**Hand-over after the visit: driverless counterbalance forklift**

The customer fits out pallet warehouses for mid-sized factories and wants a truck to sell from its catalogue, about 150 a year. Night shifts have no drivers. The truck works alone, indoors, on dry concrete, in aisles where people walk.

**Load**
- 2,000 kg, centred 500 mm ahead of the fork face, raised to 3,000 mm within 30 s.
- Pallets are 1,200 x 1,000 and 1,200 x 800 mm. The 800 mm side must also be entered.
- Forks hook on to ISO 2328 class 2: 407 mm over the bars, 16 mm lip.
- The load leans back at least 4° for travel and forward at least 2° for setting down.

**Room**
- At most 3.6 m long, 1.5 m wide and 2.6 m high, and 5 t empty.
- It turns within a radius of 2.1 m.
- Some stations lie under a conveyor bridge, 1.9 m clear. The front 2 m of the truck, measured from the fork tips, must go under it and raise a pallet to 800 mm there.

**Duty**
- 1.3 m/s on the level, and short dry ramps of 5%.
- 5 hours between charges, at 48 V.
- It docks by itself at the site's 48 V, 150 A chargers. These stand on its left. Their two power contacts are 170 and 250 mm above the floor, with a signal contact midway between them, and reach 100 mm in over the truck's edge.

**People**
- It must notice people ahead and behind, and stop for them, to ISO 3691-4. Anyone beside it must be able to stop it by hand.

**Our shop**
We build industrial trucks from cut and welded steel. At this number we can't have special sections rolled for us, and we have no tooling for moulded plastics.

## Design

## What the load does to the truck

1. **Load cases.** The load's centre lies 740 mm ahead of the front axle, so it tips the truck with 2,000 x 0.74 = 1,480 kg m. The mast must also carry that load at 3 m, leaning forward.

2. **Ballast.** Eight side plates of 119 kg lie 1.28 m behind the axle, and two of 336 kg lie 0.72 m behind it. They give 952 x 1.28 + 672 x 0.72 = 1,700 kg m, more than the load before chassis and battery count. They are flame-cut from 100 mm plate. A casting would need a pattern, and iron is less dense.

## Turning within 2.1 m

3. **Three wheels.** One driven wheel at the rear steers ±90°, so the truck turns about the middle of its front axle. The bumper corner then sweeps hypot(1,675, 580) + 90 = 1,863 mm. Steering limited to 60° would move the turning point 803 mm sideways and sweep 2,260 mm.

4. **Traction.** On a 5% ramp with 2% rolling drag, 6,400 kg needs 6,400 x 9.81 x 0.07 x 0.2 m = 880 N m. The bought 6.5 kW wheel drive gives 820 N m continuously and 1,800 at peak, so ramps must be short. At 430°/s it runs 1.5 m/s.

5. **Steering.** If the wheel carries half the empty truck, scrubbing on the spot takes about 21.6 kN x 0.6 x 0.034 m = 440 N m. The 1 kW servo, geared 35 x 123/20 = 215:1, gives 600. A four-point slewing ring carries the drive. A lug stops it 5° past the range.

6. **Front wheels.** Each carries about 26 kN with the load on, on a 400 x 180 polyurethane tyre, two tapered roller bearings and a 42CrMo4 stub axle. At the 60 mm shoulder the axle sees 26 kN x 54 mm / 21.2 cm³ = 66 MPa. The wheels are sand-cast in ductile iron, which gives rim, web and ribs in one piece.

## Three metres from under a 1.9 m bridge

7. **Three stages.** Two stages under 1.9 m would each slide 1,500 mm and leave about 185 mm between their rollers. The load hangs 751 mm ahead of the lifting chains, so its 14.7 kN m would then put 40 kN on each. Three stages slide 1,000 mm, leave at least 515 mm and put at most 14.3 kN of this on a roller between stages.

8. **Free lift first.** A central 80 mm cylinder raises the carriage 1,000 mm by chains before the mast grows. It needs 2 x 2,210 kg x 9.81 = 43 kN, or 8.7 MPa with the plunger's own weight. Two 50 mm side cylinders need an estimated 49 kN, or 12.5 MPa. One valve feeds both, so the lower pressure moves first. At 15 MPa they give 75 and 59 kN; relief is at 16.5 MPa.

9. **Side rods.** Even if all 2,505 mm of the extended cylinder were bare 40 mm rod with pinned ends, it would buckle at 41 kN, against 24.5 kN each.

10. **Rails.** Plain S355 channel, 150 x 45 x 15, takes half the load's moment, which the side cylinders' offset raises to about 16 kN m: 8 kN m / 111 cm³ = 72 MPa. With no special section available, the inner two stages get a welded lip for the rollers. Welding bends them, so they are pressed straight, gauged, and given rollers from five grades between 118.5 and 120.5 mm.

11. **High trunnions.** The mast hangs at 1,190 mm on the two 40 mm plates that also hold the front wheels. Leaning back 5° moves its top 56 mm. A pivot at axle height would move it 142 mm.

12. **Tilt.** The payload asks 19.6 kN x 0.778 m = 15.3 kN m, and leaning forward 3° at full lift adds about 2.4 if the load's centre is 500 mm above the forks. With the mast's own weight, about 20 is expected. Two 50 mm cylinders 490 mm below the trunnions give 28.8. Their 59 kN of thrust goes through four 12 mm dowels at 130 MPa.

## Seeing people and finding the way

13. **Sensors.** The 3D lidar stands on a rear tower, its foot 446 mm above the lowered mast. Two scanners cover the rear corners, and two look forward between carriage and wheels. A rubber switch edge surrounds the rear. A stop button stands on each side of the deck, and one on the junction box outside each front wheel's plate.

14. **Stopping.** Two force-guided relays in series cut the contactor and the brake and valve drivers. Their contacts are read back before a restart.

## Power, hoses and covers

15. **Battery.** 48 V x 300 Ah = 14.4 kWh allows 2.9 kW on average for 5 hours, or 2.3 with a fifth kept back. It slides out sideways on acetal runners behind lift-off doors. The charging plate is on the left, with a short pilot contact that makes last.

16. **Moving lines.** The free-lift hose and a sensor cable run over a 150 mm pulley and are clamped on the outer and the inner stage. They are reeved like the chains, so they stay taut. The hose bends to 70 mm and allows 50. Tower cables rise inside the column.

17. **Covers.** Hood and lid are vacuum-formed ABS, which needs only one simple tool each. The shop has none, so both must be ordered from a forming firm. The hood's sides have 3° of draft, and its 8 mm sheet thins to about 5.2. Screws pass through sleeves, so the plastic can grow with heat.

## Making

- Chassis: laser-cut S235, with S355 supports; drilled in line after welding.
- Mast and carriage: S355 channel, bar and plate, jig-drilled and welded.
- Drive plate: seat, dowel seats and motor pilot cut in one set-up, because they set the gear distance.
- Cylinders: honed tube, turned ends, hardened rods.
- Bought: wheel drive, steering servo, slewing ring, power pack, tilt cylinders, battery, controllers, sensors, forks, tyres, bearings and chains.

## Assembly and service

1. Weld and paint the chassis; bolt in ballast and runners.
2. Fit the electrical panel, then the drive, built up under its plate.
3. Fit power pack, axles, wheels and front scanners.
4. Nest the mast stages from the top. Run each out at the foot to fit its rollers, and put in the side cylinders before the inner stage.
5. Add sheaves, chains and carriage; hang the mast and pin the tilt cylinders.
6. Fit forks, backrest, bumper, tower and console.
7. Fit the junction boxes, with the front stop buttons in their covers. Slide in the battery; fit doors, hood and lid.

For new seals, a side cylinder comes out to the front with the middle stage raised and propped.

## Check against the brief

- **2,000 kg to 3,000 mm:** met in travel, with fork tops at 3,045 mm. Stability at full height is to be tested.
- **30 s:** 1,000/120 + 2,000/150 = 22 s, plus slowing at the stops; to be tested.
- **Bridge:** met. The mast is 1,834 mm high, and 1,845 leaning back. With forks at 800 the backrest reaches 1,819 leaning back.
- **Lean:** met, 5° back and 3° forward, once the forks have risen 200 mm. With the forks down, leaning forward would put their tips on the floor.
- **Pallets and ISO 2328:** met: 407 mm over the bars, lips of 16, and forks 122 wide for a Euro pallet's openings of 227. The forks are set by hand and latch at 372 mm centres for the 800 side. With no driver at night they stay there for every side, the other openings being wider. Under a pallet 800 deep their tips stand out 420 mm behind it, and under one 1,000 deep 220 mm. Nothing on the truck sees behind a loaded pallet, so its orders must let it pick up and set down these only at stations that keep that space clear of goods and people; elsewhere the tips could knock them over. This rule isn't in the model yet, and the customer has still to agree to it. A pallet 1,200 deep moves the load's centre to 600 mm and is rated at 1,750 kg: 1,750 x 0.84 = 1,470 kg m, just under the 1,480 of the full load. The truck weighs it by the lift pressure and sets a heavier one down again.
- **Size and mass:** met, 3,225 x 1,340 x 2,340 mm and about 4.4 t.
- **Turning:** met, 1.86 m.
- **Speed:** 1.5 m/s, empty or loaded: the level takes 250 of the drive's 820 N m. A load that hid the front scanners would hold the truck to 0.3 m/s, so it travels high enough to leave their windows free by 295 - 100 - 186 = 9 mm (see People). Loaded forks, blade and shank together, sink by 10 to 20 mm at the tips, so it must travel leaning back: 5° lifts even the pallet's near edge by 28 mm. That they see enough under it for 1.3 m/s is to be tested.
- **Ramp:** torque met for short climbs. The loaded drive wheel carries only about 21.6 - 10.4 = 11 kN and needs a friction of 0.4; to be tested.
- **5 hours:** to be tested on the real duty.
- **Charger:** heights and reach met; the contacts lie at 170, 210 and 250 mm, 83 mm inside the truck's edge. That leaves 100 - 83 = 17 mm for error sideways; docking so closely by itself is to be tested.
- **Stop by hand:** met beside the body, at most 0.64 m along it from a button; missed at the forks' ends. Someone beside the fork tips is 2.7 m from the deck's buttons. Each front wheel's plate therefore carries one too, on its junction box; that still leaves 1.4 m, so the front scanners also stop the truck for anyone they see beside the forks. That is no stop by hand: a radio stop must be added and carried by everyone who walks near the truck, if the customer accepts that. The wheels hide from them whoever stands beside the fork heels; that a button is within reach from there is to be tested.
- **People, ISO 3691-4:** missed ahead while a load hides the front scanners, when only the low speed protects; otherwise to be tested. Loads travel with the fork tops 295 mm high: the pallet's underside, 100 mm lower, then clears the scanners' windows, which end at 186 mm; their view under it is to be tested. Lower down, at every pick-up and setting down, a load still hides them. Before release the truck needs a sensor that sees past a low load, or stations closed to people, which the customer would have to grant.

Weak spots:
- Only the drive wheel brakes, so a loaded truck stops gently. It takes ramps with its load uphill, which presses that wheel down, and its scanner fields must reach past the fork tips and the bumper by more than the stopping distance. This is still to be measured with 2,000 kg, downhill too; until the fields are set by it, the truck can't be released.
- A 10 mm sill met from standstill by both loaded front wheels needs about 52 x 0.33 = 17 kN, against 9 kN of peak push. Its routes must be free of such sills; the customer is to be asked.
- The welded lips cost straightening and gauging on every mast.

design.py (build123d, millimetres) builds the pieces and their assembly, and ends with product, the parts list, where each made piece names the folder of its shop programs. Its other words: bodies: what moves as one, the first standing still; joins: how the copies of a body hold; joints: a tree, each at 0 in the pose drawn; stops: copies that meet at the end of a range; loops: pins that close a linkage; couples: gears, screws, belts and cables; rolls: how it runs on the floor; cables: drawn only; order: each copy with the way it comes from, and how far; show: about six seconds of the product at work; along: threaded on before the wire is fixed; carries: the load of its use; yearly: how many are made in a year; spec: the ratings, loads, sizes and flows of such a product; drives: what moves each axis; tools: tool points with their payload. Part 1 of 7:

FILE: design.py
"""Autonomous counterbalance forklift, 2000 kg to 3000 mm.

x runs to the fork tips, y to the left, z up; the origin lies on the floor under the load axle.
Plates are drawn flat, in the coordinates of the view that they stand in; covers in those of the truck.
"""
from functools import cache
from math import acos, asin, atan, copysign, cos, degrees, hypot, pi, radians, sin, tan

from build123d import *


# ---------------------------------------------------------------- sizes

PITCH = {3: 0.5, 4: 0.7, 5: 0.8, 6: 1, 8: 1.25, 10: 1.5, 12: 1.75, 16: 2, 20: 2.5}
CLEAR = {3: 3.4, 4: 4.5, 5: 5.5, 6: 6.6, 8: 9, 10: 11, 12: 13.5, 16: 17.5, 20: 22}
SUNK = {4: 9, 6: 13.44, 8: 17.92}  # heads of ISO 10642
BUTTON_HOLE = 22.4
STRIP_T, NUT_BAR_T, TAB_T, RIB_T, PAD_T = 4, 5, 8, 10, 4  # small plates

# Body
BODY_Y, WALL_T, WALL_R = 560, 6, 8
INNER_Y = BODY_Y - WALL_T
DECK_X, DECK_Z, DECK_FALL = -1293, 1363, 2
DECK_Y, DECK_START, DECK_END, LID_END, WALL_END = 465, 4, 318, 796, 812  # the last four run along the deck
SHOULDER_Y, SHOULDER_DROP = 506, 64
WALL_FRONT = [(-462, 1182), (-429, 300)]
DOOR_X, DOOR_Z, DOOR_W, DOOR_H = -723, 334, 416, 737
LATCH_Z, LATCH_SCREWS, LATCH_SPINDLE, LATCH_DEPTH = 997, (80, 76), 22, 14
TOE_DEPTH, SPINDLE_SQUARE, WEIGHT_GAP = 40, 8, 14  # the toe stands in the gap between wall and counterweight
SPEAKER_AT, FAN_AT, FAN_PITCH, BOSS_H = (-1188, 1174), (-1208, 616), 105, 10
SPEAKER_SLOTS, FAN_SLOTS, VENT_PITCH = (86, 124, 150, 128, 100), (157, 157, 157), 27
SKIRT_X, SKIRT_Y, SKIRT_Z, SKIRT_TOP, SKIRT_END = -1630, 243, 98, 334, -1086
SKIRT_CORNER = [(-1500, BODY_Y + WALL_T, 114), (SKIRT_X, 470, 48)]
CHARGE_AT, CHARGE_PITCH = (-1398, 210), (61, 40)
CONTACT_PITCH, CHARGE_STUD_X, CHARGE_STUD_D = 80, (40, 16), 16  # on the left side only
PILOT_L, PILOT_W, PILOT_STUD_D, PILOT_HOLE = 40, 12, 8, 14  # the short pilot contact makes last and breaks first
LUG_HOLE, CHARGE_CHASE = 26, (-1410, -1330, 500)  # the leads pass the skirt with their lugs on, and lie in a chase of the weights
REAR_SCREW_Y, REAR_SCREW_Z = 225, (142, 292)
POST_FOOT, POST_LEAN, POST_H, POST_T = (-259, 325), 2.8, 868, 4
SILL_T = 15
LUG_Y, LUG_T, LUG_X, LUG_EYE = 440, 20, (-1218, -1085), (-1134, 1405)
STOP_AT, RESET_AT = (58, 345), (36, -112)

# Hood and lid
HOOD_T, HOOD_DRAFT = 5.2, 3  # what is left of an 8 mm sheet
HOOD_X, HOOD_BELLY_Z, HOOD_R, HOOD_TOP_R, HOOD_Z = -1622, 400, 3500, 150, 325
SEAM_X, SEAM_Z, SEAM_LEAN = -1298, 1299, 5.7
# Corner facets: run along the back, half width of the back, depth of the facet, and its two radii
HOOD_CORNER = [(-190, 462, 122, 45, 110), (0, 462, 122, 45, 110), (430, 482, 112, 36, 85), (830, 498, 100, 26, 55), (940, 503, 80, 18, 36), (1040, 506, 64, 13, 26), (1200, 506, 64, 13, 26)]
RECESS = [(274, 88, 48), (352, 880, 80), (312, 1022, 29), (130, 1022, 29), (68, 870, 40)]  # half width, run, radius
RECESS_DEPTH, RECESS_WALL, RECESS_RIM_R, RECESS_FLOOR_R = 20, 52, 16, 12  # the wall's angle to the skin
INSERT_T, INSERT_PULL = 3, 35
HOOD_SLOTS, HOOD_SLOT_W = [(176, 433), (160, 403), (142, 373)], 14
HOOD_TAB_REACH, SEAM_GAP, HOOD_LIFT = 36, 3, 35  # lifted so far, the hood clears the skirts and draws out under the console
HOOD_TOP_SCREW, HOOD_SIDE_SCREW = (DECK_START - HOOD_TAB_REACH, 400), (-639, HOOD_TAB_REACH - SEAM_GAP + 0.4)  # no dimples, which would lock the hood on its tool
LID_T, LID_RISE, LID_DISH, LID_DIMPLE, LID_R = 3.6, 16, 22, 7, 8
LID_SCREW_U, LID_SCREW_Y, SLEEVE_D = (350, 755.7), 400, 10.8
HOOD_SLEEVE, LID_SLEEVE = 5.5, 4  # longer than the plastic is thick, so that it can grow with heat

# Frame inside the covers
FLOOR_Z, FLOOR_T = 135, 15
FLOOR_TOP = FLOOR_Z + FLOOR_T
BULKHEAD_T, REAR_BULKHEAD_X, FRONT_BULKHEAD_X = 15, -985, -512
FRONT_X = FRONT_BULKHEAD_X + BULKHEAD_T
WINDOW_AT, WINDOW = (185, 1080), (90, 140, 30)
SADDLE_AT, SADDLE_H, SADDLE_SCREW_X, UNDER_FLOOR_Z = (-1200, 280), 24, 16, 118
WELL_Y, CHEEK_T, CHEEK_TOP = 235, 25, 548
WEIGHT_T, SIDE_WEIGHTS, MIDDLE_WEIGHTS = 100, 4, 2
SIDE_WEIGHT_BOLTS, MIDDLE_WEIGHT_PITCH = [(-1440, 400), (-1080, 400)], (314, 1020)
BATTERY_SIZE, BATTERY_BOLT_PITCH = (384, 880, 600), (230, 924)
BATTERY_SOCKETS = [(70, 150), (70, 212)]  # M12: CAN, and the pilot of the charging plate
RUNNER_W, RUNNER_T, RUNNER_SCREW_Y, RUNNER_SLEEVE_D = 40, 15, (-400, 0, 400), 18  # the battery slides on two runners, over the heads of the weight bolts
TOE_PLAY = 2  # between a door's toe and the runners' ends, which keep the door on the wall's edge
PACK_AT, PACK_BOLT_PITCH, PRESSURE_AT = (360, 930), 82, (-30, 80)

# Mast supports and load wheels
SUPPORT_Y, SUPPORT_T = 390, 40
SUPPORT_OUT = SUPPORT_Y + SUPPORT_T
TYRE_D, TYRE_W, RIM_D, RIM_BORE, WHEEL_Y = 400, 180, 305, 283, 556
AXLE_Z, TYRE_BORE = TYRE_D / 2, RIM_D - 0.5  # the steel band of a 12 inch press-on tyre, 0.5 tight
AXLE_SPIGOT, AXLE_PCD, CAP_PCD = 50, 135, 138
FENDER_R, FENDER_T, FENDER_Y, FENDER_SWEEP = 232, 10, 650, 111
BOX_X, BOX_Z, BOX_SIZE, BOX_T = -17, 627, (188, 296, 112), 2
BOX_BASE_T, BOX_STOP_AT = 5, (57, 80)  # a stop button in each box's cover, forward and up from its middle
BOX_BOLT_PITCH, JUNCTION_X, JUNCTION_PITCH, BOX_HOLE_AT, BOX_HOLE_D = 180, 20, 140, (-55, -80), 25
SUPPORT_FRONT, SUPPORT_TOP, SEAT_RELIEF = 98, 1184, (-117, 1130)
FRONT_SCANNER_Y, FRONT_SCANNER_Z, FRONT_BOLT_Z, FRONT_BRACKET_T = 428, 110, (225, 265), 6  # between carriage and load wheel

# Drive and steering
STEER_X, STEER_RANGE = -1390, 90
DRIVE_PLATE_T, DRIVE_PLATE_BOLTS = 30, (-1555, -1415, -1275, -1135)
SLEW_Z, SLEW_INNER_PCD, SLEW_OUTER_PCD, SLEW_BORE = 500, 252, 326, 224
SLEW_D, SLEW_H, SLEW_SEAT_D = 350, 50, 353
SLEW_SEAT = SLEW_Z + SLEW_H - CHEEK_TOP  # the ring bears on a seat that is milled so deep into the plate, flat to 0.1
SLEW_PILOT_H, RING_DOWEL_D, RING_DOWEL_L, RING_DOWEL_DEPTH = 40, 10, 30, 20  # ISO 2338 m6 dowels, pressed into H7 holes of the outer ring
DOWEL_HOLE_D, DOWEL_SLOT, DOWEL_SEAT_DEPTH, DOWEL_SEAT_EDGE = 10.03, (12, 10.05), 12, 0.5  # their slip fits in the drive plate
STEER_STOP, STEER_LUG_R, STEER_LUG_HALF, STEER_LUG_T = 95, (110, 139), 22, 25  # the lug meets the drive plate 5 degrees past the range
MODULE, GEAR_TEETH, PINION_TEETH, BACKLASH, GEAR_T = 3, 123, 20, 0.2, 25
PINION_X = STEER_X + MODULE * (GEAR_TEETH + PINION_TEETH) / 2
PINION_Z, PINION_W, PINION_BORE = 473, 45, 28
KEY_W, KEY_H, KEY_L, KEY_SEAT = 8, 7, 40, 4  # DIN 6885
PLATE_X, GUARD_Z, GUARD_SCREW_IN, GUARD_SCREW_Y = (-192, 285), 458, 12, 150  # the drive plate's ends, from the steering axis
GEARMOTOR_PITCH, GEARMOTOR_PILOT, GEARMOTOR_LEAD_IN, HUB_PCD, HUB_PILOT, HUB_FACE = 70, 50, 52, 130, 90, 20

# Tilt
TRUNNION_X, TRUNNION_Z, TRUNNION_D = -38, 1190, 50
BLOCK_W, BLOCK_H, BLOCK_BORE, BLOCK_BOLT_PITCH = 142, 94, 60, 100
DOWEL_D, DOWEL_L, DOWEL_DEPTH, DOWEL_PITCH, DOWEL_LEAD_IN = 12, 40, 24, 56, 14  # two under each block take the tilt cylinders' thrust
TRUNNION_COLLAR, TRUNNION_SHIM = 6, 2.5  # the shims are picked to leave 0.5 at each bush, whatever the welded widths
INCLINOMETER_AT, INCLINOMETER_PITCH = (10, 900), 70
TILT_RANGE = [-5, 3]
TILT_Y, TILT_Z, TILT_PIN, TILT_EYE_W, TILT_LUG_T, TILT_LUG_REACH = 300, 700, 25, 30, 15, 35
TILT_TIE_X, TILT_TIE_T = -155, 25
TILT_REAR_X, TILT_FRONT_X = FRONT_X + TILT_LUG_REACH, TILT_TIE_X - TILT_LUG_REACH

# Mast: outer, middle and inner stage. The third stage and the free lift give 3000 under a height of 1835
RAIL_W, RAIL_H, RAIL_T = 150, 45, 15
STAGE_X, STAGE_Y = (-35, -15, 5), (352, 304, 256)  # rear face and outer face of each rail
RAIL_Z = ((60, 1684), (60, 1580), (85, 1675))
RAIL_CHEEK_H, CHEEK_RIB_H, LIP_W, LIP_Z, LIP_BEVEL = 150, 80, 30, (610, 1785), 6
PAD_PITCH, PAD_WEAR = 70, 1  # screw heads lie so far under a sliding face
ROLLER_D, ROLLER_W, ROLLER_BORE, STUB_FLANGE, FOOT_ROLLER_Z = 119.5, 29, 45, 1.5, 140
ROLLER_GRADES, RAIL_STRAIGHT = (118.5, 119, 119.5, 120, 120.5), 0.3  # each roller is picked to leave 0.3 to 0.8 at the tightest place of its gauged track; the middle grade is drawn
STUB_SPIGOT, STUB_WELD = 40, 4  # each stub stands in a hole of its plate and is welded round from behind, flush; 17.5 kN bends it with 45 MPa
THRUST_D, THRUST_T, THRUST_SHIM, SIDE_PLAY = 32, 8, 2, 0.5  # a pad in each stub runs on the next web; its shim is peeled to leave this play
# A stage goes in with bare foot stubs, between the end of the front flange and the top stub. It is then run out so far below its rest that both pairs of rollers can be put on
STUB_GAP_Z, ROLLER_DROP = 26, 145
OVERRUN, CARRIAGE_STOP, CARRIAGE_STOP_PITCH = 15, (100, 50, 25), 70
TOP_ROLLER_X = STAGE_X[1] - STAGE_X[0] + RAIL_W / 2  # from the rear face of its own rail
MAIN_STROKE, FREE_STROKE = 1000, 500
FOOT_X, FOOT_Z, TIE_T, INNER_TIE_T = -135, 85, 25, 20
TIE_BAR_Z, TOP_TIE_Z, HEAVY_T = 1385, 1778, 40
BAND_T, BAND_FRONT, BAND_X, BAND_Y, TOP_BAND_Y = 10, 90, -215, 410, 392
BEAM_X, BEAM_Z = -205, (1097, 1282)
RAM_X, RAM_Y, RAM_HEAD_Z = -88, 305, 1590
FREE_X, FREE_Z, SHELF_Z, FREE_HEAD_Z = 88, 110, 700, 1060
SIDE_RAM = dict(bore=50, barrel=65, rod=40, bush=44, stop=48, length=1320, collar=75, thread=60, stroke=MAIN_STROKE)
FREE_RAM = dict(bore=80, barrel=100, rod=50, bush=55, stop=76, length=765, collar=112, thread=90, stroke=FREE_STROKE)
RAM_BASE_H, RAM_PILOT, RAM_PORT_Z, PISTON_H, COLLAR_H, GLAND_PILOT = 65, 10, 40, 50, 45, 15
WELD_ROOT, WELD_BEVEL = 1.5, 30  # base and barrel form a V groove of 60 degrees, welded right through onto the pilot as its backing; the bead is left undrawn
OIL_HOLE, OIL_HOLE_X, PORT_SPOT, BACKUP_T = 9, 16, (27, 3.5), 1.5  # the spot face takes the fitting's bonded seal
CUP_Z, CUP_W, CUP_H, GUIDE_Z, GUIDE_T, GUIDE_H, ROD_BUSH_L = 18, 5, 10, (3, 36), 1.5, 10, 25  # U-cup and guide rings of a piston, bush of a gland
LEAD_IN_H, LEAD_IN_ANGLE, GLAND_THREAD_Z, BREATHER_Z = 12, 15, 21, 6  # a cone in the collar leads the seal into the barrel
CHAIN_R, SHEAVE_TREAD, SHEAVE_D, SHEAVE_W, SHEAVE_FLANGE = 54, 93, 116, 40, 4
SHEAVE_BEARING = (35, 72, 27)
SHEAVE_BORE, BORE_RING_T, BORE_GROOVE = 71.98, 2.5, (75, 2.65)  # 72 N7, ground, for an outer ring that turns under load, with clearance C3; groove for DIN 472 72
CHAIN_Y, SHEAVE_X, SHEAVE_Z, BRACKET_T = 235, -59, 1645, 20
PULLEY_X, PULLEY_Y, PULLEY_Z, PULLEY_R, PULLEY_D = -80, -40, 1615, 70, 150  # thermoplastic mast hose, SAE 100R18, bends to a radius of 50
HOSE_GROOVE, CABLE_GROOVE = (-5.5, 15), (9.5, 7)  # place from the pulley's middle, width
CABLE_PULLEY_Y, CABLE_PULLEY_D, CABLE_PULLEY_W, SHOULDER_SCREW = -136, 120, 14, (16, 50)
KEEPER_R, KEEPER_W, KEEPER_T, KEEPER_L = 65, 30, 10, 44  # 3.5 over a chain, which can't climb the sheave's flange of 11.5
SHEAVE_OFF = STAGE_Y[1] - RAIL_H - CHAIN_Y  # from a sheave's middle to its bracket
FREE_CHAIN_Y, FOOT_ANCHOR_X = 75, -11
ENCODER_AT, SWITCH_X, SWITCH_Z = (80, 380), 82, (FOOT_ROLLER_Z, 1060)  # the switches see the face of the middle stage's foot roller
MANIFOLD_AT, MANIFOLD_H, MANIFOLD_PITCH, PORT_PITCH, PORT_NUT_H = (-172, 298), 50, 90, 26, 10
MIDDLE_TIE_Z, INNER_TIE_Z = (620, 1185), (165, 500, 1620)  # at full lift the lower middle tie stands over the side cylinders, which then come out to the front
SEAT_TURN, STRAP_T, STRAP_D, STRAP_SCREW_R, STRAP_PITCH = 28, 8, 78, 56, 28  # a side cylinder's seat opens inward, and so many degrees forward
GUSSET_Y, GUSSET_T, GUSSET_HOLE = 100, 15, 36  # two gussets carry the free-lift cylinder's seat from the inner ties and the anchor shelf
CLAMP_Z, CLAMP_W, CLAMP_PITCH, CLAMP_H, CABLE_CLAMP_H, CABLE_CLAMP_SCREW = (1245, 480), 30, 56, 20, 22, 16  # on the outer and the inner mast

# Carriage: ISO 2328 class 2, 407 over the bars with a lip of 16
CARRIAGE_X, BAR_T, BAR_H, BAR_Y, CARRIAGE_Z, CARRIAGE_H, HOOK_LIP, LIP_H = 160, 40, 100, 377, 81, 407, 16, 13
FACE_X, CARRIAGE_TOP, LIP_CHAMFER = CARRIAGE_X + BAR_T, CARRIAGE_Z + CARRIAGE_H, 1.5
ROLLER_PLATE_Y, ROLLER_PLATE_T, CARRIAGE_ROLLER_Z = 188, 20, (150, 520)
ANCHOR_LUG_Z, END_PLATE_T, END_HOLE_Z = 390, 15, 398
PALLET_SWITCH_AT, PALLET_SWITCH_D, SWITCH_SCREWS = (-62, 67), 15, [(-9, 42), (9, 42)]  # it looks under the bottom bar, at the deck of a lifted pallet, which lies from 45 to 89
FORK_L, FORK_W, FORK_T, FORK_Y, FORK_Z, FORK_TOP, FORK_TAPER, FORK_TIP = 1220, 122, 40, 186, 5, 545, 560, 10
HOOK_W, HOOK_PLAY, FORK_PIN_X, LOAD_CENTRE = 80, (0.5, 0.8), -10, 500  # play: across the lip, and over the two bars
HOOK_T, HOOK_BITE, TOP_HOOK_H, BOTTOM_HOOK_H = 36, 11, 40, 28
BACKREST_X, BACKREST_Y, BACKREST_Z, BACKREST_BAR_Z, BACKREST_PITCH = 200, 530, (630, 1042), 728, 133
BACKREST_SCREW_X, BACKREST_SCREW_Z = 212, (352, 472)

# Tower
COLUMN_X, COLUMN_Y, COLUMN_LEAN, COLUMN_REAR_X, COLUMN_REAR_LEAN, SHEET_T = -1125, 90, 1.75, -1284, 3.5, 3
COLUMN_U, COLUMN_BOLT_PITCH, COLUMN_HOLE, CONSOLE_HOLE, CONSOLE_HOLE_V, LAMP_HOLE_V = 90, (90, 120), 60, 50, -70, 28
HEAD_X, HEAD_Y, HEAD_R, HEAD_Z, HEAD_TOP, HEAD_CREASE, HEAD_SLOPE, HEAD_FRONT = -1338, 226, 40, 2172, 2280, -1243, 14, -1126
HEAD_SCREW_X, HEAD_SCREW_Y = -1318, (-125, -55, 55, 125)
LIDAR_X, LIDAR_PITCH, HEAD_MODULE_X = -1270, (30, 48), -1272
COLUMN_STRIP_W = 15
LAMP_X, LAMP_Z, LAMP_PITCH, MARKER_X, MARKER_Z, MARKER_PITCH, BEACON_AT = -1152, 2208, 30, -1238, 2224, 44, (-1302, -166)
CONSOLE_Z, CONSOLE_W, CONSOLE_H, CONSOLE_D, CONSOLE_R, CONSOLE_T = 1587, 366, 372, 102, 30, 2
SCREEN_V, SCREEN_PITCH, CONTROL_V, CONTROL_U = 30, (242, 164), -140, (-128, -62, 0, 60, 120)
CONSOLE_BOLT_PITCH, CONSOLE_SCREW_AT, ANTENNA_AT = (120, 260), (-72, 48), (40, 55)
CAMERA_DEPTH, CAMERA_RISE, CAMERA_W, CAMERA_LEAD, CAMERA_PITCH = 40, 36, 68, 26, 9
CAMERA_SCREWS, ROOF_SCREW_U = [(0, k * CAMERA_PITCH) for k in (-1, 0, 1)], 100

# Bumper
BUMPER_X, BUMPER_Y, BUMPER_R, BUMPER_Z, BUMPER_TOP, BUMPER_T, EDGE_T, EDGE_END = -1765, 670, 90, 70, 94, 6, 17, -1326
BUMPER_BOLTS, ARM_X, ARM_W, ARM_EAR = [(-1560, 350), (-1240, 532)], (-1232, -757), 36, 48
RIM_T, RIM_FOOT = 8, 64  # the rim runs on behind each arm and carries it
SPARE_HOLES = [(-1659, 451), (-1703, 497), (-1601, 538), (-1627, 597), (-1589, 611), (-1541, 566), (-1239, 610)]  # tapped M5
SCANNER_AT, SCANNER_TURN, SCANNER_PITCH, SCANNER_HOLE_AT, GROMMET_D = (-1688, 590), 135, 82, (-1640, 548), 12

# Electrical plate: place on the plate, size, pitch of the screws
PANEL_AT, PANEL_SIZE, PANEL_T, PANEL_BOLT_PITCH = (-200, 910), (640, 600), 10, (600, 80)
UNIT_FOOT = 7
UNITS = {
    "Traction controller": ((-190, -200), (212, 155, 75), (192, 135)),
    "Pump controller": ((40, -200), (212, 155, 75), (192, 135)),
    "Steering controller": ((235, -200), (120, 155, 50), (100, 135)),
    "Main contactor": ((-230, -20), (84, 90, 80), (68, 0)),
    "Main fuse": ((-145, -20), (40, 130, 40), (0, 114)),
    "Control fuse": ((-145, 75), (100, 30, 30), (84, 0)),
    "Key fuse": ((-250, 75), (80, 30, 30), (64, 0)),
    "Fuse block": ((0, 68), (170, 50, 30), (154, 0)),
    "Steering fuse": ((102, -20), (30, 100, 30), (0, 84)),
    "Converter": ((-15, -20), (170, 100, 45), (154, 70)),
    "Navigation controller": ((-175, 170), (225, 136, 50), (207, 118)),
    "Safety controller": ((40, 170), (130, 110, 70), (114, 0)),
    "Radio switch": ((200, 170), (140, 100, 35), (124, 0)),
}
BOARD_AT, BOARD_SIZE, BOARD_PITCH, BOARD_T, STANDOFF_H = (190, -20), (110, 76), (100, 66), 1.6, 10
BOARD_PLUGS = {"supply": (-30, 28), "channels": (16, 28), "contactor": (-28, -28), "brake": (-1, -28), "valves": (28, -28)}


# ---------------------------------------------------------------- sketches and features

CUT, KEEP = Mode.SUBTRACT, Mode.INTERSECT
UP, DOWN, FORE, AFT, LEFT, RIGHT = (0, 0, 1), (0, 0, -1), (1, 0, 0), (-1, 0, 0), (0, 1, 0), (0, -1, 0)
SIDES = (1, -1)  # left, right


def level(z):
    """The plan view at height z."""
    return Plane.XY.offset(z)


def side(y):
    """The side view (x, z) at y; its normal points to the right."""
    return Plane.XZ.offset(-y)


def cross(x):
    """The end view (y, z) at x; its normal points forward."""
    return Plane.YZ.offset(x)


def rounded_edges(corners, closed=True):
    """Lines and arcs through corners (u, v), or (u, v, radius) where one is rounded."""
    points, runs = [Vector(*c[:2]) for c in corners], []
    for k, (p, c) in enumerate(zip(points, corners)):
        if len(c) > 2 and c[2]:
            a, b = (points[k - 1] - p).normalized(), (points[(k + 1) % len(points)] - p).normalized()
            half = radians(a.get_angle(b)) / 2
            runs.append((p + a * (c[2] / tan(half)), p + (a + b).normalized() * (c[2] / sin(half) - c[2]), p + b * (c[2] / tan(half))))
        else:
            runs.append((p,))
    edges = []
    for run, after in zip(runs, runs[1:] + (runs[:1] if closed else [])):
        if len(run) > 1:
            edges.append(Edge.make_three_point_arc(*run))
        if (after[0] - run[-1]).length > 1e-6:
            edges.append(Edge.make_line(run[-1], after[0]))
    return edges


def outline(*corners):
    return Face(Wire(rounded_edges(corners)))


def about_u(*corners):
    """An outline that is symmetric about the u axis, from its upper half."""
    return outline(*corners, *[(c[0], -c[1], *c[2:]) for c in corners[::-1]])


def about_v(*corners):
    """An outline that is symmetric about the v axis, from its right half."""
    return outline(*corners, *[(-c[0], *c[1:]) for c in corners[::-1]])


def rect(u0, u1, v0, v1, r=0):
    return outline((u0, v0, r), (u1, v0, r), (u1, v1, r), (u0, v1, r))


def oblong(w, h, r=0, at=(0, 0)):
    return rect(at[0] - w / 2, at[0] + w / 2, at[1] - h / 2, at[1] + h / 2, r)


def disc(d, at=(0, 0)):
    return Pos(*at) * Face(Wire.make_circle(d / 2))


def hexagon(across_flats, at=(0, 0)):
    return outline(*[(at[0] + u, at[1] + v) for u, v in circle(across_flats / cos(pi / 6), 6)])


def slot(length, width, at=(0, 0), angle=0):
    return Pos(*at) * Rot(0, 0, angle) * oblong(length, width, width / 2)


def grid(pitch_u, pitch_v, at=(0, 0)):
    """The corners of a rectangular pattern; a pitch of 0 gives a pair."""
    return sorted({(at[0] + a * pitch_u / 2, at[1] + b * pitch_v / 2) for a in SIDES for b in SIDES})


def circle(pcd, count, start=0, at=(0, 0)):
    turns = [radians(start + 360 * k / count) for k in range(count)]
    return [(at[0] + pcd / 2 * cos(t), at[1] + pcd / 2 * sin(t)) for t in turns]


def sector(radius, middle, half):
    """A slice of a disc, so many degrees to each side of a direction."""
    rim = [Vector(radius, 0).rotate(Axis.Z, middle + k * half) for k in (-1, 0, 1)]
    return Face(Wire([Edge.make_line((0, 0), rim[0]), Edge.make_three_point_arc(*rim), Edge.make_line(rim[2], (0, 0))]))


def shifted(points, by, closed=False):
    """The corners of a path that runs a distance to the left of the given one."""
    line, out = [Vector(*p[:2]) for p in points], []
    for k, p in enumerate(line):
        a = (p - line[k - 1] if k or closed else line[1] - p).normalized()
        b = (line[(k + 1) % len(line)] - p).normalized() if k < len(line) - 1 or closed else a
        q = p + Vector(-a.Y - b.Y, a.X + b.X) * (by / (1 + a.dot(b)))
        out.append((q.X, q.Y, a.cross(b).Z > 0))
    return out


def strip(t, *path):
    """The section of a bent sheet: its face follows path, with (u, v, inner radius) at each bend, and its metal lies to the left."""
    near, far = [], []
    for corner, (u, v, turns_left) in zip(path, shifted(path, t)):
        r = corner[2] if len(corner) > 2 else 0
        near.append((*corner[:2], r and r + t * turns_left))
        far.append((u, v, r and r + t * (not turns_left)))
    return outline(*near, *far[::-1])


def pad(faces, depth, plane=Plane.XY, mode=Mode.ADD):
    """Extrudes one sketch face or several from a plane; a negative depth goes against its normal."""
    faces = faces if isinstance(faces, list) else [faces]
    add([Solid.extrude(plane * f, plane.z_dir * depth) for f in faces], mode=mode)


def holes(d, points, depth, plane=Plane.XY):
    pad([disc(d, p) for p in points], depth, plane, CUT)


def spun(profile):
    """The solid of a half section, given as (diameter, z) or (diameter, z, radius)."""
    return Solid.revolve(Plane.XZ * outline(*[(p[0] / 2, *p[1:]) for p in profile]), 360, Axis.Z)


def turn(profile, plane=Plane.XY, at=(0, 0), mode=Mode.ADD):
    add(plane.location * Pos(*at) * spun(profile), mode=mode)


def drilled(d, points, depth, plane=Plane.XY):
    """Blind holes, with the drill's point."""
    bore = spun([(0, 0), (d, 0), (d, depth), (0, depth + (0.3 if depth > 0 else -0.3) * d)])
    add([plane.location * Pos(*p) * bore for p in points], mode=CUT)


def reamed(d, points, depth, plane=Plane.XY):
    drilled(d - 0.5, points, depth, plane)
    holes(d, points, depth, plane)


def tapped(size, points, depth, plane=Plane.XY):
    """Blind threads, drilled three pitches deeper."""
    way, core = (1 if depth > 0 else -1), size - PITCH[size]
    end = depth + way * 3 * PITCH[size]
    bore = spun([(0, 0), (size, 0), (size, depth), (core, depth), (core, end), (0, end + way * 0.3 * core)])
    add([plane.location * Pos(*p) * bore for p in points], mode=CUT)


def sunk(size, head, points, depth, plane):
    """Clearance holes, countersunk at 90 degrees from the plane."""
    for at in points:
        turn([(0, 0), (head, 0), (CLEAR[size], (CLEAR[size] - head) / 2), (CLEAR[size], -depth), (0, -depth)], plane, at, CUT)


def dowel_holes(points, depth, plane):
    """Reamed holes for the trunnion blocks' dowels, with their lead-in."""
    reamed(DOWEL_D, points, depth, plane)
    for at in points:
        turn([(0, 0), (DOWEL_LEAD_IN, 0), (0, copysign(DOWEL_LEAD_IN / 2, depth))], plane, at, CUT)


def ring(inner, outer, z0, z1, edge=0):
    """The half section of a ring, with broken edges."""
    if not edge:
        return [(inner, z0), (outer, z0), (outer, z1), (inner, z1)]
    e = 2 * edge
    return [(inner + e, z0), (outer - e, z0), (outer, z0 + edge), (outer, z1 - edge), (outer - e, z1), (inner + e, z1), (inner, z1 - edge), (inner, z0 + edge)]


def mirrored(piece, about=Plane.XZ):
    with BuildPart() as p:
        add(piece)
        mirror(about=about, mode=Mode.REPLACE)
    return p.part


# ---------------------------------------------------------------- formed covers

DECK = Plane((DECK_X, 0, DECK_Z), x_dir=(cos(radians(DECK_FALL)), 0, -sin(radians(DECK_FALL))), z_dir=(sin(radians(DECK_FALL)), 0, cos(radians(DECK_FALL))))
SEAM = Plane((SEAM_X, 0, SEAM_Z), x_dir=(sin(radians(SEAM_LEAN)), 0, cos(radians(SEAM_LEAN))), z_dir=(-cos(radians(SEAM_LEAN)), 0, sin(radians(SEAM_LEAN))))
INSERT_VIEW = Plane((HOOD_X, 0, DECK_Z), x_dir=(sin(radians(INSERT_PULL)), 0, cos(radians(INSERT_PULL))), z_dir=(-cos(radians(INSERT_PULL)), 0, sin(radians(INSERT_PULL))))
HOOD_FOOT = SEAM.to_local_coords(Vector(HOOD_X, 0, HOOD_Z)).X
BELLY_CENTRE = Vector(HOOD_X + HOOD_R, 0, HOOD_BELLY_Z)
CROWN_TURN = radians(90 + DECK_FALL)
BELLY_TURN = CROWN_TURN - acos((DECK.to_local_coords(BELLY_CENTRE).Z + HOOD_TOP_R) / (HOOD_TOP_R - HOOD_R))
BELLY_END = HOOD_R * BELLY_TURN
CROWN_END = BELLY_END + HOOD_TOP_R * (CROWN_TURN - BELLY_TURN)
HOOD_RUNS = [*range(-190, 800, 70), *range(830, 1190, 25)]


def hood_point(run, y, inset=0):
    """A point of the hood's back: run along its centre line from the belly up and over the crown, inset under the skin."""
    outward = lambda turn: Vector(-cos(turn), 0, sin(turn))
    if run <= BELLY_END:
        return BELLY_CENTRE + outward(run / HOOD_R) * (HOOD_R - inset) + Vector(0, y, 0)
    crown = BELLY_CENTRE + outward(BELLY_TURN) * (HOOD_R - HOOD_TOP_R)
    turn = min(BELLY_TURN + (run - BELLY_END) / HOOD_TOP_R, CROWN_TURN)
    return crown + outward(turn) * (HOOD_TOP_R - inset) + DECK.x_dir * max(run - CROWN_END, 0) + Vector(0, y, 0)


def flank_y(point):
    """The half width of the hood's drafted side."""
    return BODY_Y - 0.3 - SEAM.to_local_coords(point).Z * tan(radians(HOOD_DRAFT))


def hood_section(run, inset):
    """The section across the hood at run: back, corner facets and drafted sides, closed ahead of the seam."""
    (r0, *a), (r1, *b) = next(rows for rows in zip(HOOD_CORNER, HOOD_CORNER[1:]) if run <= rows[1][0])
    back_y, facet, back_r, side_r = [p + (q - p) * (run - r0) / (r1 - r0) for p, q in zip(a, b)]
    half = [(0, 0), (back_y, 0), (flank_y(hood_point(run, 0, facet)), facet), (flank_y(hood_point(run, 0, facet + 50)), facet + 50)]
    _, back, flank, end = shifted(half, inset)
    first, line, last = rounded_edges([(0, inset), (*back[:2], back_r - inset), (*flank[:2], side_r - inset), end[:2]], False)[1:4]
    low, high = hood_point(HOOD_RUNS[0], 0, 370), hood_point(HOOD_RUNS[-1], 0, 300)
    root = low + (high - low) * ((run - HOOD_RUNS[0]) / (HOOD_RUNS[-1] - HOOD_RUNS[0]))
    paths = []
    for s in SIDES:
        on = lambda edge, k: hood_point(run, s * (edge @ k).X, (edge @ k).Y)
        paths.append([[on(first, k) for k in (0, 0.5, 1)], [on(line, 0), on(line, 1)], [on(last, k) for k in (0, 0.5, 1)], [on(last, 1), root + Vector(0, s * (flank_y(root) - inset), 0)]])
    left, right = paths
    runs = [[right[0][0], left[0][0]], *left, [left[-1][-1], right[-1][-1]], *[r[::-1] for r in right[::-1]]]
    return Wire([Edge.make_line(*r) if len(r) == 2 else Edge.make_three_point_arc(*r) for r in runs])


def hood_core(inset, half_width=BODY_Y):
    """All that lies more than inset under the hood's back."""
    at = lambda run: hood_point(run, half_width, inset)
    start, end = HOOD_RUNS[0], CROWN_END + 250
    edges = [Edge.make_three_point_arc(at(start), at(BELLY_END / 2), at(BELLY_END)), Edge.make_three_point_arc(at(BELLY_END), at((BELLY_END + CROWN_END) / 2), at(CROWN_END))]
    corners = [at(CROWN_END), at(end), Vector(at(end).X, half_width, at(start).Z), at(start)]
    return Solid.extrude(Face(Wire(edges + [Edge.make_line(a, b) for a, b in zip(corners, corners[1:])])), (0, -2 * half_width, 0))


def recess_edges(narrower):
    """The edge of the hood's recess in (y, run), so much narrower than at the skin."""
    corners = RECESS + [(-y, run, r) for y, run, r in RECESS[::-1]]
    return rounded_edges([(u, v, c[2] - narrower * (1 if convex else -1)) for c, (u, v, convex) in zip(corners, shifted(corners, narrower, True))])


def recess_rim(narrower, inset):
    """That edge as runs of points, so deep under the skin."""
    counts = [5, 24] * 2 * len(RECESS)
    return [[hood_point((e @ (k / n)).Y, (e @ (k / n)).X, inset) for k in range(n + 1)] for e, n in zip(recess_edges(narrower), counts)]


def through_rims(*rims):
    """A solid through rims that lie on the hood, run out to a plane in front of it and to one behind."""
    flat = lambda rim, z: [[p + INSERT_VIEW.z_dir * (z - INSERT_VIEW.to_local_coords(p).Z) for p in run] for run in rim]
    wire = lambda rim: Wire([Edge.make_spline(run, parameters=list(range(len(run)))) for run in rim])
    wires = [wire(rim) for rim in (flat(rims[0], 100), *rims, flat(rims[-1], -620))]
    walls = [face for run in (wires[:2], wires[1:-1], wires[-2:]) for face in Shell.make_loft(run).faces()]
    return Solid(Shell([Face(wires[0]), *walls, Face(wires[-1])]))


RECESS_RUN = RECESS_DEPTH / tan(radians(RECESS_WALL))


def hood_recess(inset):
    """The room that the recess takes out of the skin, or out of a surface that lies inset under it. Its wall is rounded into skin and floor."""
    blend, angles, rims = tan(radians(RECESS_WALL / 2)), [radians(a) for a in (13, 26, 39, RECESS_WALL)], []
    rim = [(RECESS_RIM_R * (sin(a) - blend), RECESS_RIM_R * (1 - cos(a)), a) for a in angles]
    floor = [(RECESS_RUN + RECESS_FLOOR_R * (blend - sin(a)), RECESS_DEPTH - RECESS_FLOOR_R * (1 - cos(a)), a) for a in angles[::-1]]
    onward = lambda point, by: (point[0] + by * cos(point[2]), point[1] + by * sin(point[2]), point[2])
    for narrower, depth, a in (onward(rim[0], -3), *rim, onward(rim[-1], 4), onward(floor[0], -4), *floor, onward(floor[-1], 2.5)):
        rims.append(recess_rim(narrower - inset * sin(a), depth + inset * cos(a)))
    return through_rims(*rims) - hood_core(RECESS_DEPTH + inset)


@cache
def hood_body(inset):
    """The solid under the hood's skin, or under a surface that lies inset under it."""
    return Solid.make_loft([hood_section(run, inset) for run in HOOD_RUNS]) - hood_recess(inset)


def hood_slots():
    """The three slots, as the router sees them."""
    at = lambda z: SEAM.to_local_coords(hood_point(z - HOOD_BELLY_Z, 0)).X
    return [slot(length, HOOD_SLOT_W, (at(z), 0), 90) for length, z in HOOD_SLOTS]


def flank_plane(s):
    """The hood's side at its screw, on the left (1) or right (-1)."""
    point, out, draft = SEAM.from_local_coords((HOOD_SIDE_SCREW[0], 0, HOOD_SIDE_SCREW[1])), Vector(0, s, 0), tan(radians(HOOD_DRAFT))
    return Plane(point + out * flank_y(point), x_dir=out * draft - SEAM.z_dir, z_dir=out + SEAM.z_dir * draft)


def make_hood():
    with BuildPart() as p:
        add(hood_body(0))
        pad(rect(HOOD_FOOT, 200, -600, 600), 400, SEAM, KEEP)
        add(hood_body(HOOD_T), mode=CUT)
        pad(hood_slots(), 400, SEAM, CUT)
        holes(SLEEVE_D + 0.2, grid(0, 2 * HOOD_TOP_SCREW[1], (HOOD_TOP_SCREW[0], 0)), -10, DECK.offset(2))
        for s in SIDES:
            holes(SLEEVE_D + 0.2, [(0, 0)], -10, flank_plane(s).offset(2))
    return p.part


INSERT_BACK, INSERT_MARGIN = RECESS_DEPTH - 0.18, RECESS_RUN + RECESS_FLOOR_R / 2 + 0.5


def make_hood_insert():
    with BuildPart() as p:
        add(hood_core(INSERT_BACK - INSERT_T))
        add(hood_core(INSERT_BACK), mode=CUT)
        add(through_rims(recess_rim(INSERT_MARGIN, INSERT_BACK - INSERT_T - 2), recess_rim(INSERT_MARGIN, INSERT_BACK + 2)), mode=KEEP)
        pad(rect(HOOD_FOOT, 200, -600, 600), 400, SEAM, KEEP)
    return p.part


def frustum(corners, low, high, run, grow):
    """A drafted block between two heights: corners at the low one, drawn in by run at the high one, and grown all round."""
    slope, way = run / (high - low), 1 if high > low else -1

    def section(z):
        by = (z - low) * slope - grow * hypot(1, slope)
        return level(z) * Wire(rounded_edges([(u, v, c[2] - by) for c, (u, v, _) in zip(corners, shifted(corners, by, True))]))

    return Solid.make_loft([section(low - 6 * way), section(high + grow * way)], ruled=True)


@cache
def lid_body(inset):
    """The solid under the lid's skin, or under a surface that lies inset under it."""
    blank = rect(DECK_END - 25, LID_END + 25, -DECK_Y - 25, DECK_Y + 25)
    with BuildPart() as p:
        pad(blank, 30 - inset, level(-30))
        add(frustum([(DECK_END + 8, -345, 32), (LID_END + 90, -345, 32), (LID_END + 90, 345, 32), (DECK_END + 8, 345, 32)], 0, LID_RISE, 22, -inset))
        pad(blank, 60, level(-30), KEEP)
        add(frustum([(503, -272, 40), (728, -232, 40), (728, 232, 40), (503, 272, 40)], LID_RISE, LID_RISE - LID_DISH, 15, inset), mode=CUT)
        add(frustum([(680, -42, 20), (LID_END + 90, -42, 20), (LID_END + 90, 42, 20), (680, 42, 20)], LID_RISE, LID_RISE - LID_DISH, 15, inset), mode=CUT)
        fillet([e for e in p.edges() if abs(e.bounding_box().min.Z - LID_RISE + inset) < 0.01 and e.center().X < LID_END + 20], LID_R - inset)
        floor = 24 + 2 * inset * tan(radians(22.5))
        for at in both_sides([(u, LID_SCREW_Y) for u in LID_SCREW_U]):
            turn([(0, -LID_DIMPLE - inset), (floor, -LID_DIMPLE - inset), (floor + 2 * LID_DIMPLE, -inset, LID_R - inset), (56, -inset), (56, 1), (0, 1)], at=at, mode=CUT)
    return p.part


def make_lid():
    with BuildPart() as p:
        add(lid_body(0))
        pad(rect(DECK_END + 2, LID_END, 1.5 - DECK_Y, DECK_Y - 1.5), 50, level(-25), KEEP)
        add(lid_body(LID_T), mode=CUT)
        holes(SLEEVE_D + 0.2, [(u, s * LID_SCREW_Y) for u in LID_SCREW_U for s in SIDES], -20)
    return p.part


# ---------------------------------------------------------------- chassis

def deck_z(x, under=0):
    return DECK_Z - (x - DECK_X) * tan(radians(DECK_FALL)) - under / cos(radians(DECK_FALL))


def in_side_view(plane, u, w):
    """Where a point of a leaning plane's section lies in (x, z)."""
    point = plane.from_local_coords((u, 0, w))
    return point.X, point.Z


def both_sides(points):
    return [(x, s * y) for s in SIDES for x, y in points]


def diagonal(pitch, at):
    return grid(pitch, pitch, at)[::3]


WEIGHT_BOLTS = both_sides(SIDE_WEIGHT_BOLTS) + grid(*MIDDLE_WEIGHT_PITCH, (DOOR_X, 0))
BLOCK_Z = TRUNNION_Z - BLOCK_H / 2
SEAT_X = (TRUNNION_X - BLOCK_W / 2 - 2, TRUNNION_X + BLOCK_W / 2)
PANEL = Plane((REAR_BULKHEAD_X - PANEL_T, *PANEL_AT), x_dir=RIGHT, z_dir=AFT)
POST = Plane((POST_FOOT[0], 0, POST_FOOT[1]), x_dir=(cos(radians(POST_LEAN)), 0, sin(radians(POST_LEAN))), z_dir=(-sin(radians(POST_LEAN)), 0, cos(radians(POST_LEAN))))
POST_CAP_Z = in_side_view(POST, 0, POST_H)[1] - 22


def make_floor():
    rear = SKIRT_X + 2 * WALL_T
    with BuildPart() as p:
        pad(about_u((FRONT_X, INNER_Y), (-1475, INNER_Y), (rear, 445), (rear, WELL_Y), (STEER_X + 260, WELL_Y, 60)), FLOOR_T)
        holes(CLEAR[20], WEIGHT_BOLTS, FLOOR_T)
        holes(6, both_sides([(SADDLE_AT[0] + SADDLE_SCREW_X, SADDLE_AT[1])]), FLOOR_T)
    return p.part

def make_rear_bulkhead():
    top = deck_z(REAR_BULKHEAD_X + BULKHEAD_T, WALL_T + 0.2)
    with BuildPart() as p:
        pad(about_v((INNER_Y, FLOOR_TOP), (INNER_Y, top - SHOULDER_DROP - 2), (SHOULDER_Y - 8, top)), BULKHEAD_T)
        pad(oblong(*WINDOW, WINDOW_AT), BULKHEAD_T, mode=CUT)
        holes(8, grid(*PANEL_BOLT_PITCH, PANEL_AT), BULKHEAD_T)
        holes(CLEAR[10], grid(PACK_BOLT_PITCH, 0, PACK_AT), BULKHEAD_T)
    return p.part


def make_front_bulkhead():
    top = deck_z(FRONT_X)
    with BuildPart() as p:
        pad(about_v((INNER_Y, FLOOR_TOP), (INNER_Y, top - SHOULDER_DROP - 10), (SHOULDER_Y - 4, top - 11)), BULKHEAD_T)
        pad(oblong(*WINDOW, WINDOW_AT), BULKHEAD_T, mode=CUT)
    return p.part


def make_drive_cheek():
    with BuildPart() as p:
        pad(rect(STEER_X - 200, REAR_BULKHEAD_X, FLOOR_TOP, CHEEK_TOP), CHEEK_T)
        tapped(12, [(x, -CHEEK_T / 2) for x in DRIVE_PLATE_BOLTS], -28, Plane((0, CHEEK_TOP, 0), x_dir=FORE, z_dir=LEFT))
    return p.part


def make_mast_support(stock=0):
    """stock: what the torch leaves on the trunnion block's seat."""
    run_out = stock * (SEAT_X[0] - FRONT_X) / (SUPPORT_TOP - BLOCK_Z)
    seat = [(SEAT_X[1], BLOCK_Z), *[(SEAT_X[1], BLOCK_Z + stock)] * (stock > 0), (SEAT_X[0] - run_out, BLOCK_Z + stock)]
    top = Plane((TRUNNION_X, BLOCK_Z, SUPPORT_T / 2), x_dir=FORE, z_dir=LEFT)
    with BuildPart() as p:
        pad(outline((FRONT_X, FLOOR_Z), (-300, FLOOR_Z), (-250, 75), (60, 75, 40), (SUPPORT_FRONT, 130, 40), (SUPPORT_FRONT, 450), (57, 1100), (63, 1122), *seat, (FRONT_X, SUPPORT_TOP)), SUPPORT_T)
        holes(AXLE_SPIGOT, [(0, AXLE_Z)], SUPPORT_T)
        holes(CLEAR[16], circle(AXLE_PCD, 6, 0, (0, AXLE_Z)), SUPPORT_T)
        holes(10, grid(0, BOX_BOLT_PITCH, (BOX_X, BOX_Z)), SUPPORT_T)
        holes(BOX_HOLE_D, [(BOX_X + BOX_HOLE_AT[0], BOX_Z + BOX_HOLE_AT[1])], SUPPORT_T)
        holes(6, grid(0, JUNCTION_PITCH, (BOX_X + JUNCTION_X, BOX_Z)), SUPPORT_T)
        tapped(16, grid(BLOCK_BOLT_PITCH, 0), -40, top)
        dowel_holes(grid(DOWEL_PITCH, 0), -DOWEL_DEPTH - 0.6, top)
        holes(9, [SEAT_RELIEF], SUPPORT_T)
        tapped(8, [(z, SUPPORT_T / 2) for z in FRONT_BOLT_Z], -18, cross(SUPPORT_FRONT))
    return p.part


@cache
def make_left_wall():
    section = strip(WALL_T, (BODY_Y, -1300), (BODY_Y, -SHOULDER_DROP, WALL_R), (SHOULDER_Y, 0, WALL_R), (DECK_Y, 0))
    low = -SHOULDER_DROP - 14
    rear = [in_side_view(DECK, DECK_START, 10), in_side_view(DECK, DECK_START, low), in_side_view(SEAM, -40, -SEAM_GAP), in_side_view(SEAM, -1010, -SEAM_GAP), (-1345, 255), (-1345, FLOOR_Z)]
    front = [(WALL_FRONT[1][0], FLOOR_Z), *WALL_FRONT[::-1], (-467, 1240), in_side_view(DECK, WALL_END, low), in_side_view(DECK, WALL_END, 10)]
    with BuildPart() as p:
        pad(section, 1100, Plane(DECK.from_local_coords((-150, 0, 0)), x_dir=LEFT, z_dir=DECK.x_dir))
        pad(outline(*rear, *front), 200, side(BODY_Y + 10), KEEP)
        pad(oblong(DOOR_W, DOOR_H, 4, (DOOR_X, DOOR_Z + DOOR_H / 2)), WALL_T, side(BODY_Y), CUT)
        pad([slot(length, 11, (SPEAKER_AT[0], SPEAKER_AT[1] + VENT_PITCH * (2 - k)), -4) for k, length in enumerate(SPEAKER_SLOTS)], WALL_T, side(BODY_Y), CUT)
        pad([slot(length, 12, (FAN_AT[0], FAN_AT[1] + 2 - VENT_PITCH * k), -15.5) for k, length in enumerate(FAN_SLOTS)], WALL_T, side(BODY_Y), CUT)
    return p.part


def make_right_wall():
    return mirrored(make_left_wall())


CHARGE_STUDS = [(u, s * CONTACT_PITCH / 2) for u, s in zip(CHARGE_STUD_X, SIDES)]  # forward and up from the charging plate's middle


@cache
def skirt():
    (side_x, side_y, _), (rear_x, rear_y, _) = SKIRT_CORNER
    along = Vector(side_x - rear_x, side_y - rear_y).normalized()
    facet = Plane((rear_x, rear_y, 0), x_dir=along, z_dir=(along.Y, -along.X, 0))
    with BuildPart() as p:
        pad(strip(WALL_T, (SKIRT_END, side_y), *SKIRT_CORNER, (SKIRT_X, SKIRT_Y)), 400, level(SKIRT_Z))
        pad(outline((SKIRT_X - 1, SKIRT_Z), (SKIRT_END, SKIRT_Z, 14), (SKIRT_END, 320), (-1374, 452, 30), (-1392, 346, 45), (-1455, SKIRT_TOP), (SKIRT_X - 1, SKIRT_TOP)), 400, side(side_y + 1), KEEP)
        pad(oblong(40, 54, 8, (76, 191)), WALL_T, facet, CUT)
        holes(6, grid(*CHARGE_PITCH, CHARGE_AT), WALL_T, side(side_y))
    return p.part


def make_left_skirt():
    with BuildPart() as p:
        add(skirt())
        holes(LUG_HOLE, [(CHARGE_AT[0] + u, CHARGE_AT[1] + v) for u, v in CHARGE_STUDS], WALL_T, side(BODY_Y + WALL_T))
        holes(PILOT_HOLE, [CHARGE_AT], WALL_T, side(BODY_Y + WALL_T))
    return p.part


def make_right_skirt():
    return mirrored(skirt())


def make_rear_plate():
    half = SKIRT_Y - 2
    with BuildPart() as p:
        pad(about_v((150, SKIRT_Z + 26, 12), (150, SKIRT_Z), (half, SKIRT_Z), (half, SKIRT_TOP)), WALL_T)
        holes(CLEAR[6], [(s * REAR_SCREW_Y, z) for s in SIDES for z in REAR_SCREW_Z], WALL_T)
    return p.part


def make_rear_strip():
    half = (REAR_SCREW_Z[1] - REAR_SCREW_Z[0]) / 2
    with BuildPart() as p:
        pad(rect(-16, 50, -half - 14, half + 14, 3), WALL_T)
        holes(6, grid(0, 2 * half), WALL_T)
    return p.part


def make_sill():
    with BuildPart() as p:
        pad(outline((-1072, 320, 12), (-1084, 104, 18), (-1045, 104, 40), (-930, 146, 300), (-452, 118, 1500), (-235, 89), (-215, 300), (-259, 322)), SILL_T)
        pad([disc(2 * (FENDER_R + FENDER_T), (0, AXLE_Z)), rect(-FENDER_R - FENDER_T, 0, 0, AXLE_Z)], SILL_T, mode=CUT)
    return p.part


def make_fender():
    reach, back = FENDER_R * tan(radians(FENDER_SWEEP / 2)), radians(FENDER_SWEEP)
    corner = (-FENDER_R, reach, FENDER_R)
    with BuildPart() as p:
        pad(strip(FENDER_T, (-FENDER_R, 89 - AXLE_Z), corner, (-FENDER_R + (reach + 4) * sin(back), reach + (reach + 4) * cos(back))), FENDER_Y - SUPPORT_OUT)
    return p.part


@cache
def make_left_post():
    (top_x, top_z), (low_x, low_z) = WALL_FRONT
    with BuildPart() as p:
        pad(strip(POST_T, (0, SUPPORT_OUT), (0, BODY_Y, 5), (-200, BODY_Y)), POST_H + 20, POST.offset(-20))
        pad(outline((low_x, 200), (low_x, low_z), (top_x, top_z), (top_x, 1250), (-600, 1250), (-600, 200)), POST_T, side(BODY_Y), CUT)
        pad(rect(-500, in_side_view(POST, -14, POST_H)[0], POST_CAP_Z + POST_T + 4, 1250), POST_T, side(BODY_Y), CUT)
        pad(outline((-480, 908), (-416, 904, 14), (-391, 514, 30), (-480, 492)), POST_T, side(BODY_Y), CUT)
    return p.part


def make_right_post():
    return mirrored(make_left_post())


def make_post_cap():
    rear, front = WALL_FRONT[0][0] + 0.5, in_side_view(POST, -POST_T, POST_H - 18)[0] - 0.2
    with BuildPart() as p:
        pad(outline((rear, SUPPORT_OUT), (front, SUPPORT_OUT), (front, BODY_Y - POST_T, 6), (rear, BODY_Y - POST_T)), POST_T)
    return p.part


def make_lifting_lug():
    (rear, front), under = LUG_X, lambda x: (x, deck_z(x, WALL_T))
    with BuildPart() as p:
        pad(outline(under(-1280), (-1280, 1300), (REAR_BULKHEAD_X, 1230), under(REAR_BULKHEAD_X), under(front), (front, 1365), (LUG_EYE[0] + 22, 1486, 36), (rear, 1388, 12), under(rear)), LUG_T)
        holes(36, [LUG_EYE], LUG_T)
    return p.part


def make_tower_rib():
    with BuildPart() as p:
        pad(rect(-LUG_Y, LUG_Y, -56, 0), RIB_T)
    return p.part


def make_deck():
    slot_u = [(x - DECK_X) / cos(radians(DECK_FALL)) for x in LUG_X]
    with BuildPart() as p:
        pad(rect(DECK_START, DECK_END, -DECK_Y, DECK_Y), WALL_T)
        pad([rect(slot_u[0] - 1, slot_u[1] + 1, s * (LUG_Y - 0.5), s * (DECK_Y + 1)) for s in SIDES], WALL_T, mode=CUT)
        holes(COLUMN_HOLE, [(COLUMN_U, 0)], WALL_T)
        holes(CLEAR[8], grid(*COLUMN_BOLT_PITCH, (COLUMN_U, 0)), WALL_T)
        holes(BUTTON_HOLE, [*both_sides([STOP_AT]), RESET_AT], WALL_T)
    return p.part


def make_lid_tab():
    with BuildPart() as p:
        pad(oblong(52, 50), TAB_T)
        holes(8, [(0, 0)], TAB_T)
    return p.part


def make_hood_tab():
    with BuildPart() as p:
        pad(about_u((HOOD_TAB_REACH, 25), (-14, 25, 6)), TAB_T)
        holes(8, [(0, 0)], TAB_T)
    return p.part


BOSS = ring(0, 20, 0, BOSS_H)


def make_fan_boss():
    with BuildPart() as p:
        turn(BOSS)
        holes(4, [(0, 0)], BOSS_H)
    return p.part


def make_door():
    with BuildPart() as p:
        pad(rect(1.5 - DOOR_W / 2, DOOR_W / 2 - 1.5, 0, DOOR_H - 2, 5), WALL_T)
        pad(oblong(68, 100, 6, (0, LATCH_Z - DOOR_Z)), WALL_T, mode=CUT)
        holes(4, grid(*LATCH_SCREWS, (0, LATCH_Z - DOOR_Z)), WALL_T)
    return p.part


def make_door_toe():
    with BuildPart() as p:
        pad(oblong(300, 2 * TOE_DEPTH, 4), WALL_T)
    return p.part


def make_door_stop():
    with BuildPart() as p:
        pad(oblong(300, 30, 3), LATCH_DEPTH - WALL_T)
    return p.part


def make_latch_tongue():
    with BuildPart() as p:
        pad(rect(-14, 14, -14, 66, 10), STRIP_T)
        pad(oblong(SPINDLE_SQUARE + 0.3, SPINDLE_SQUARE + 0.3), STRIP_T, mode=CUT)
    return p.part
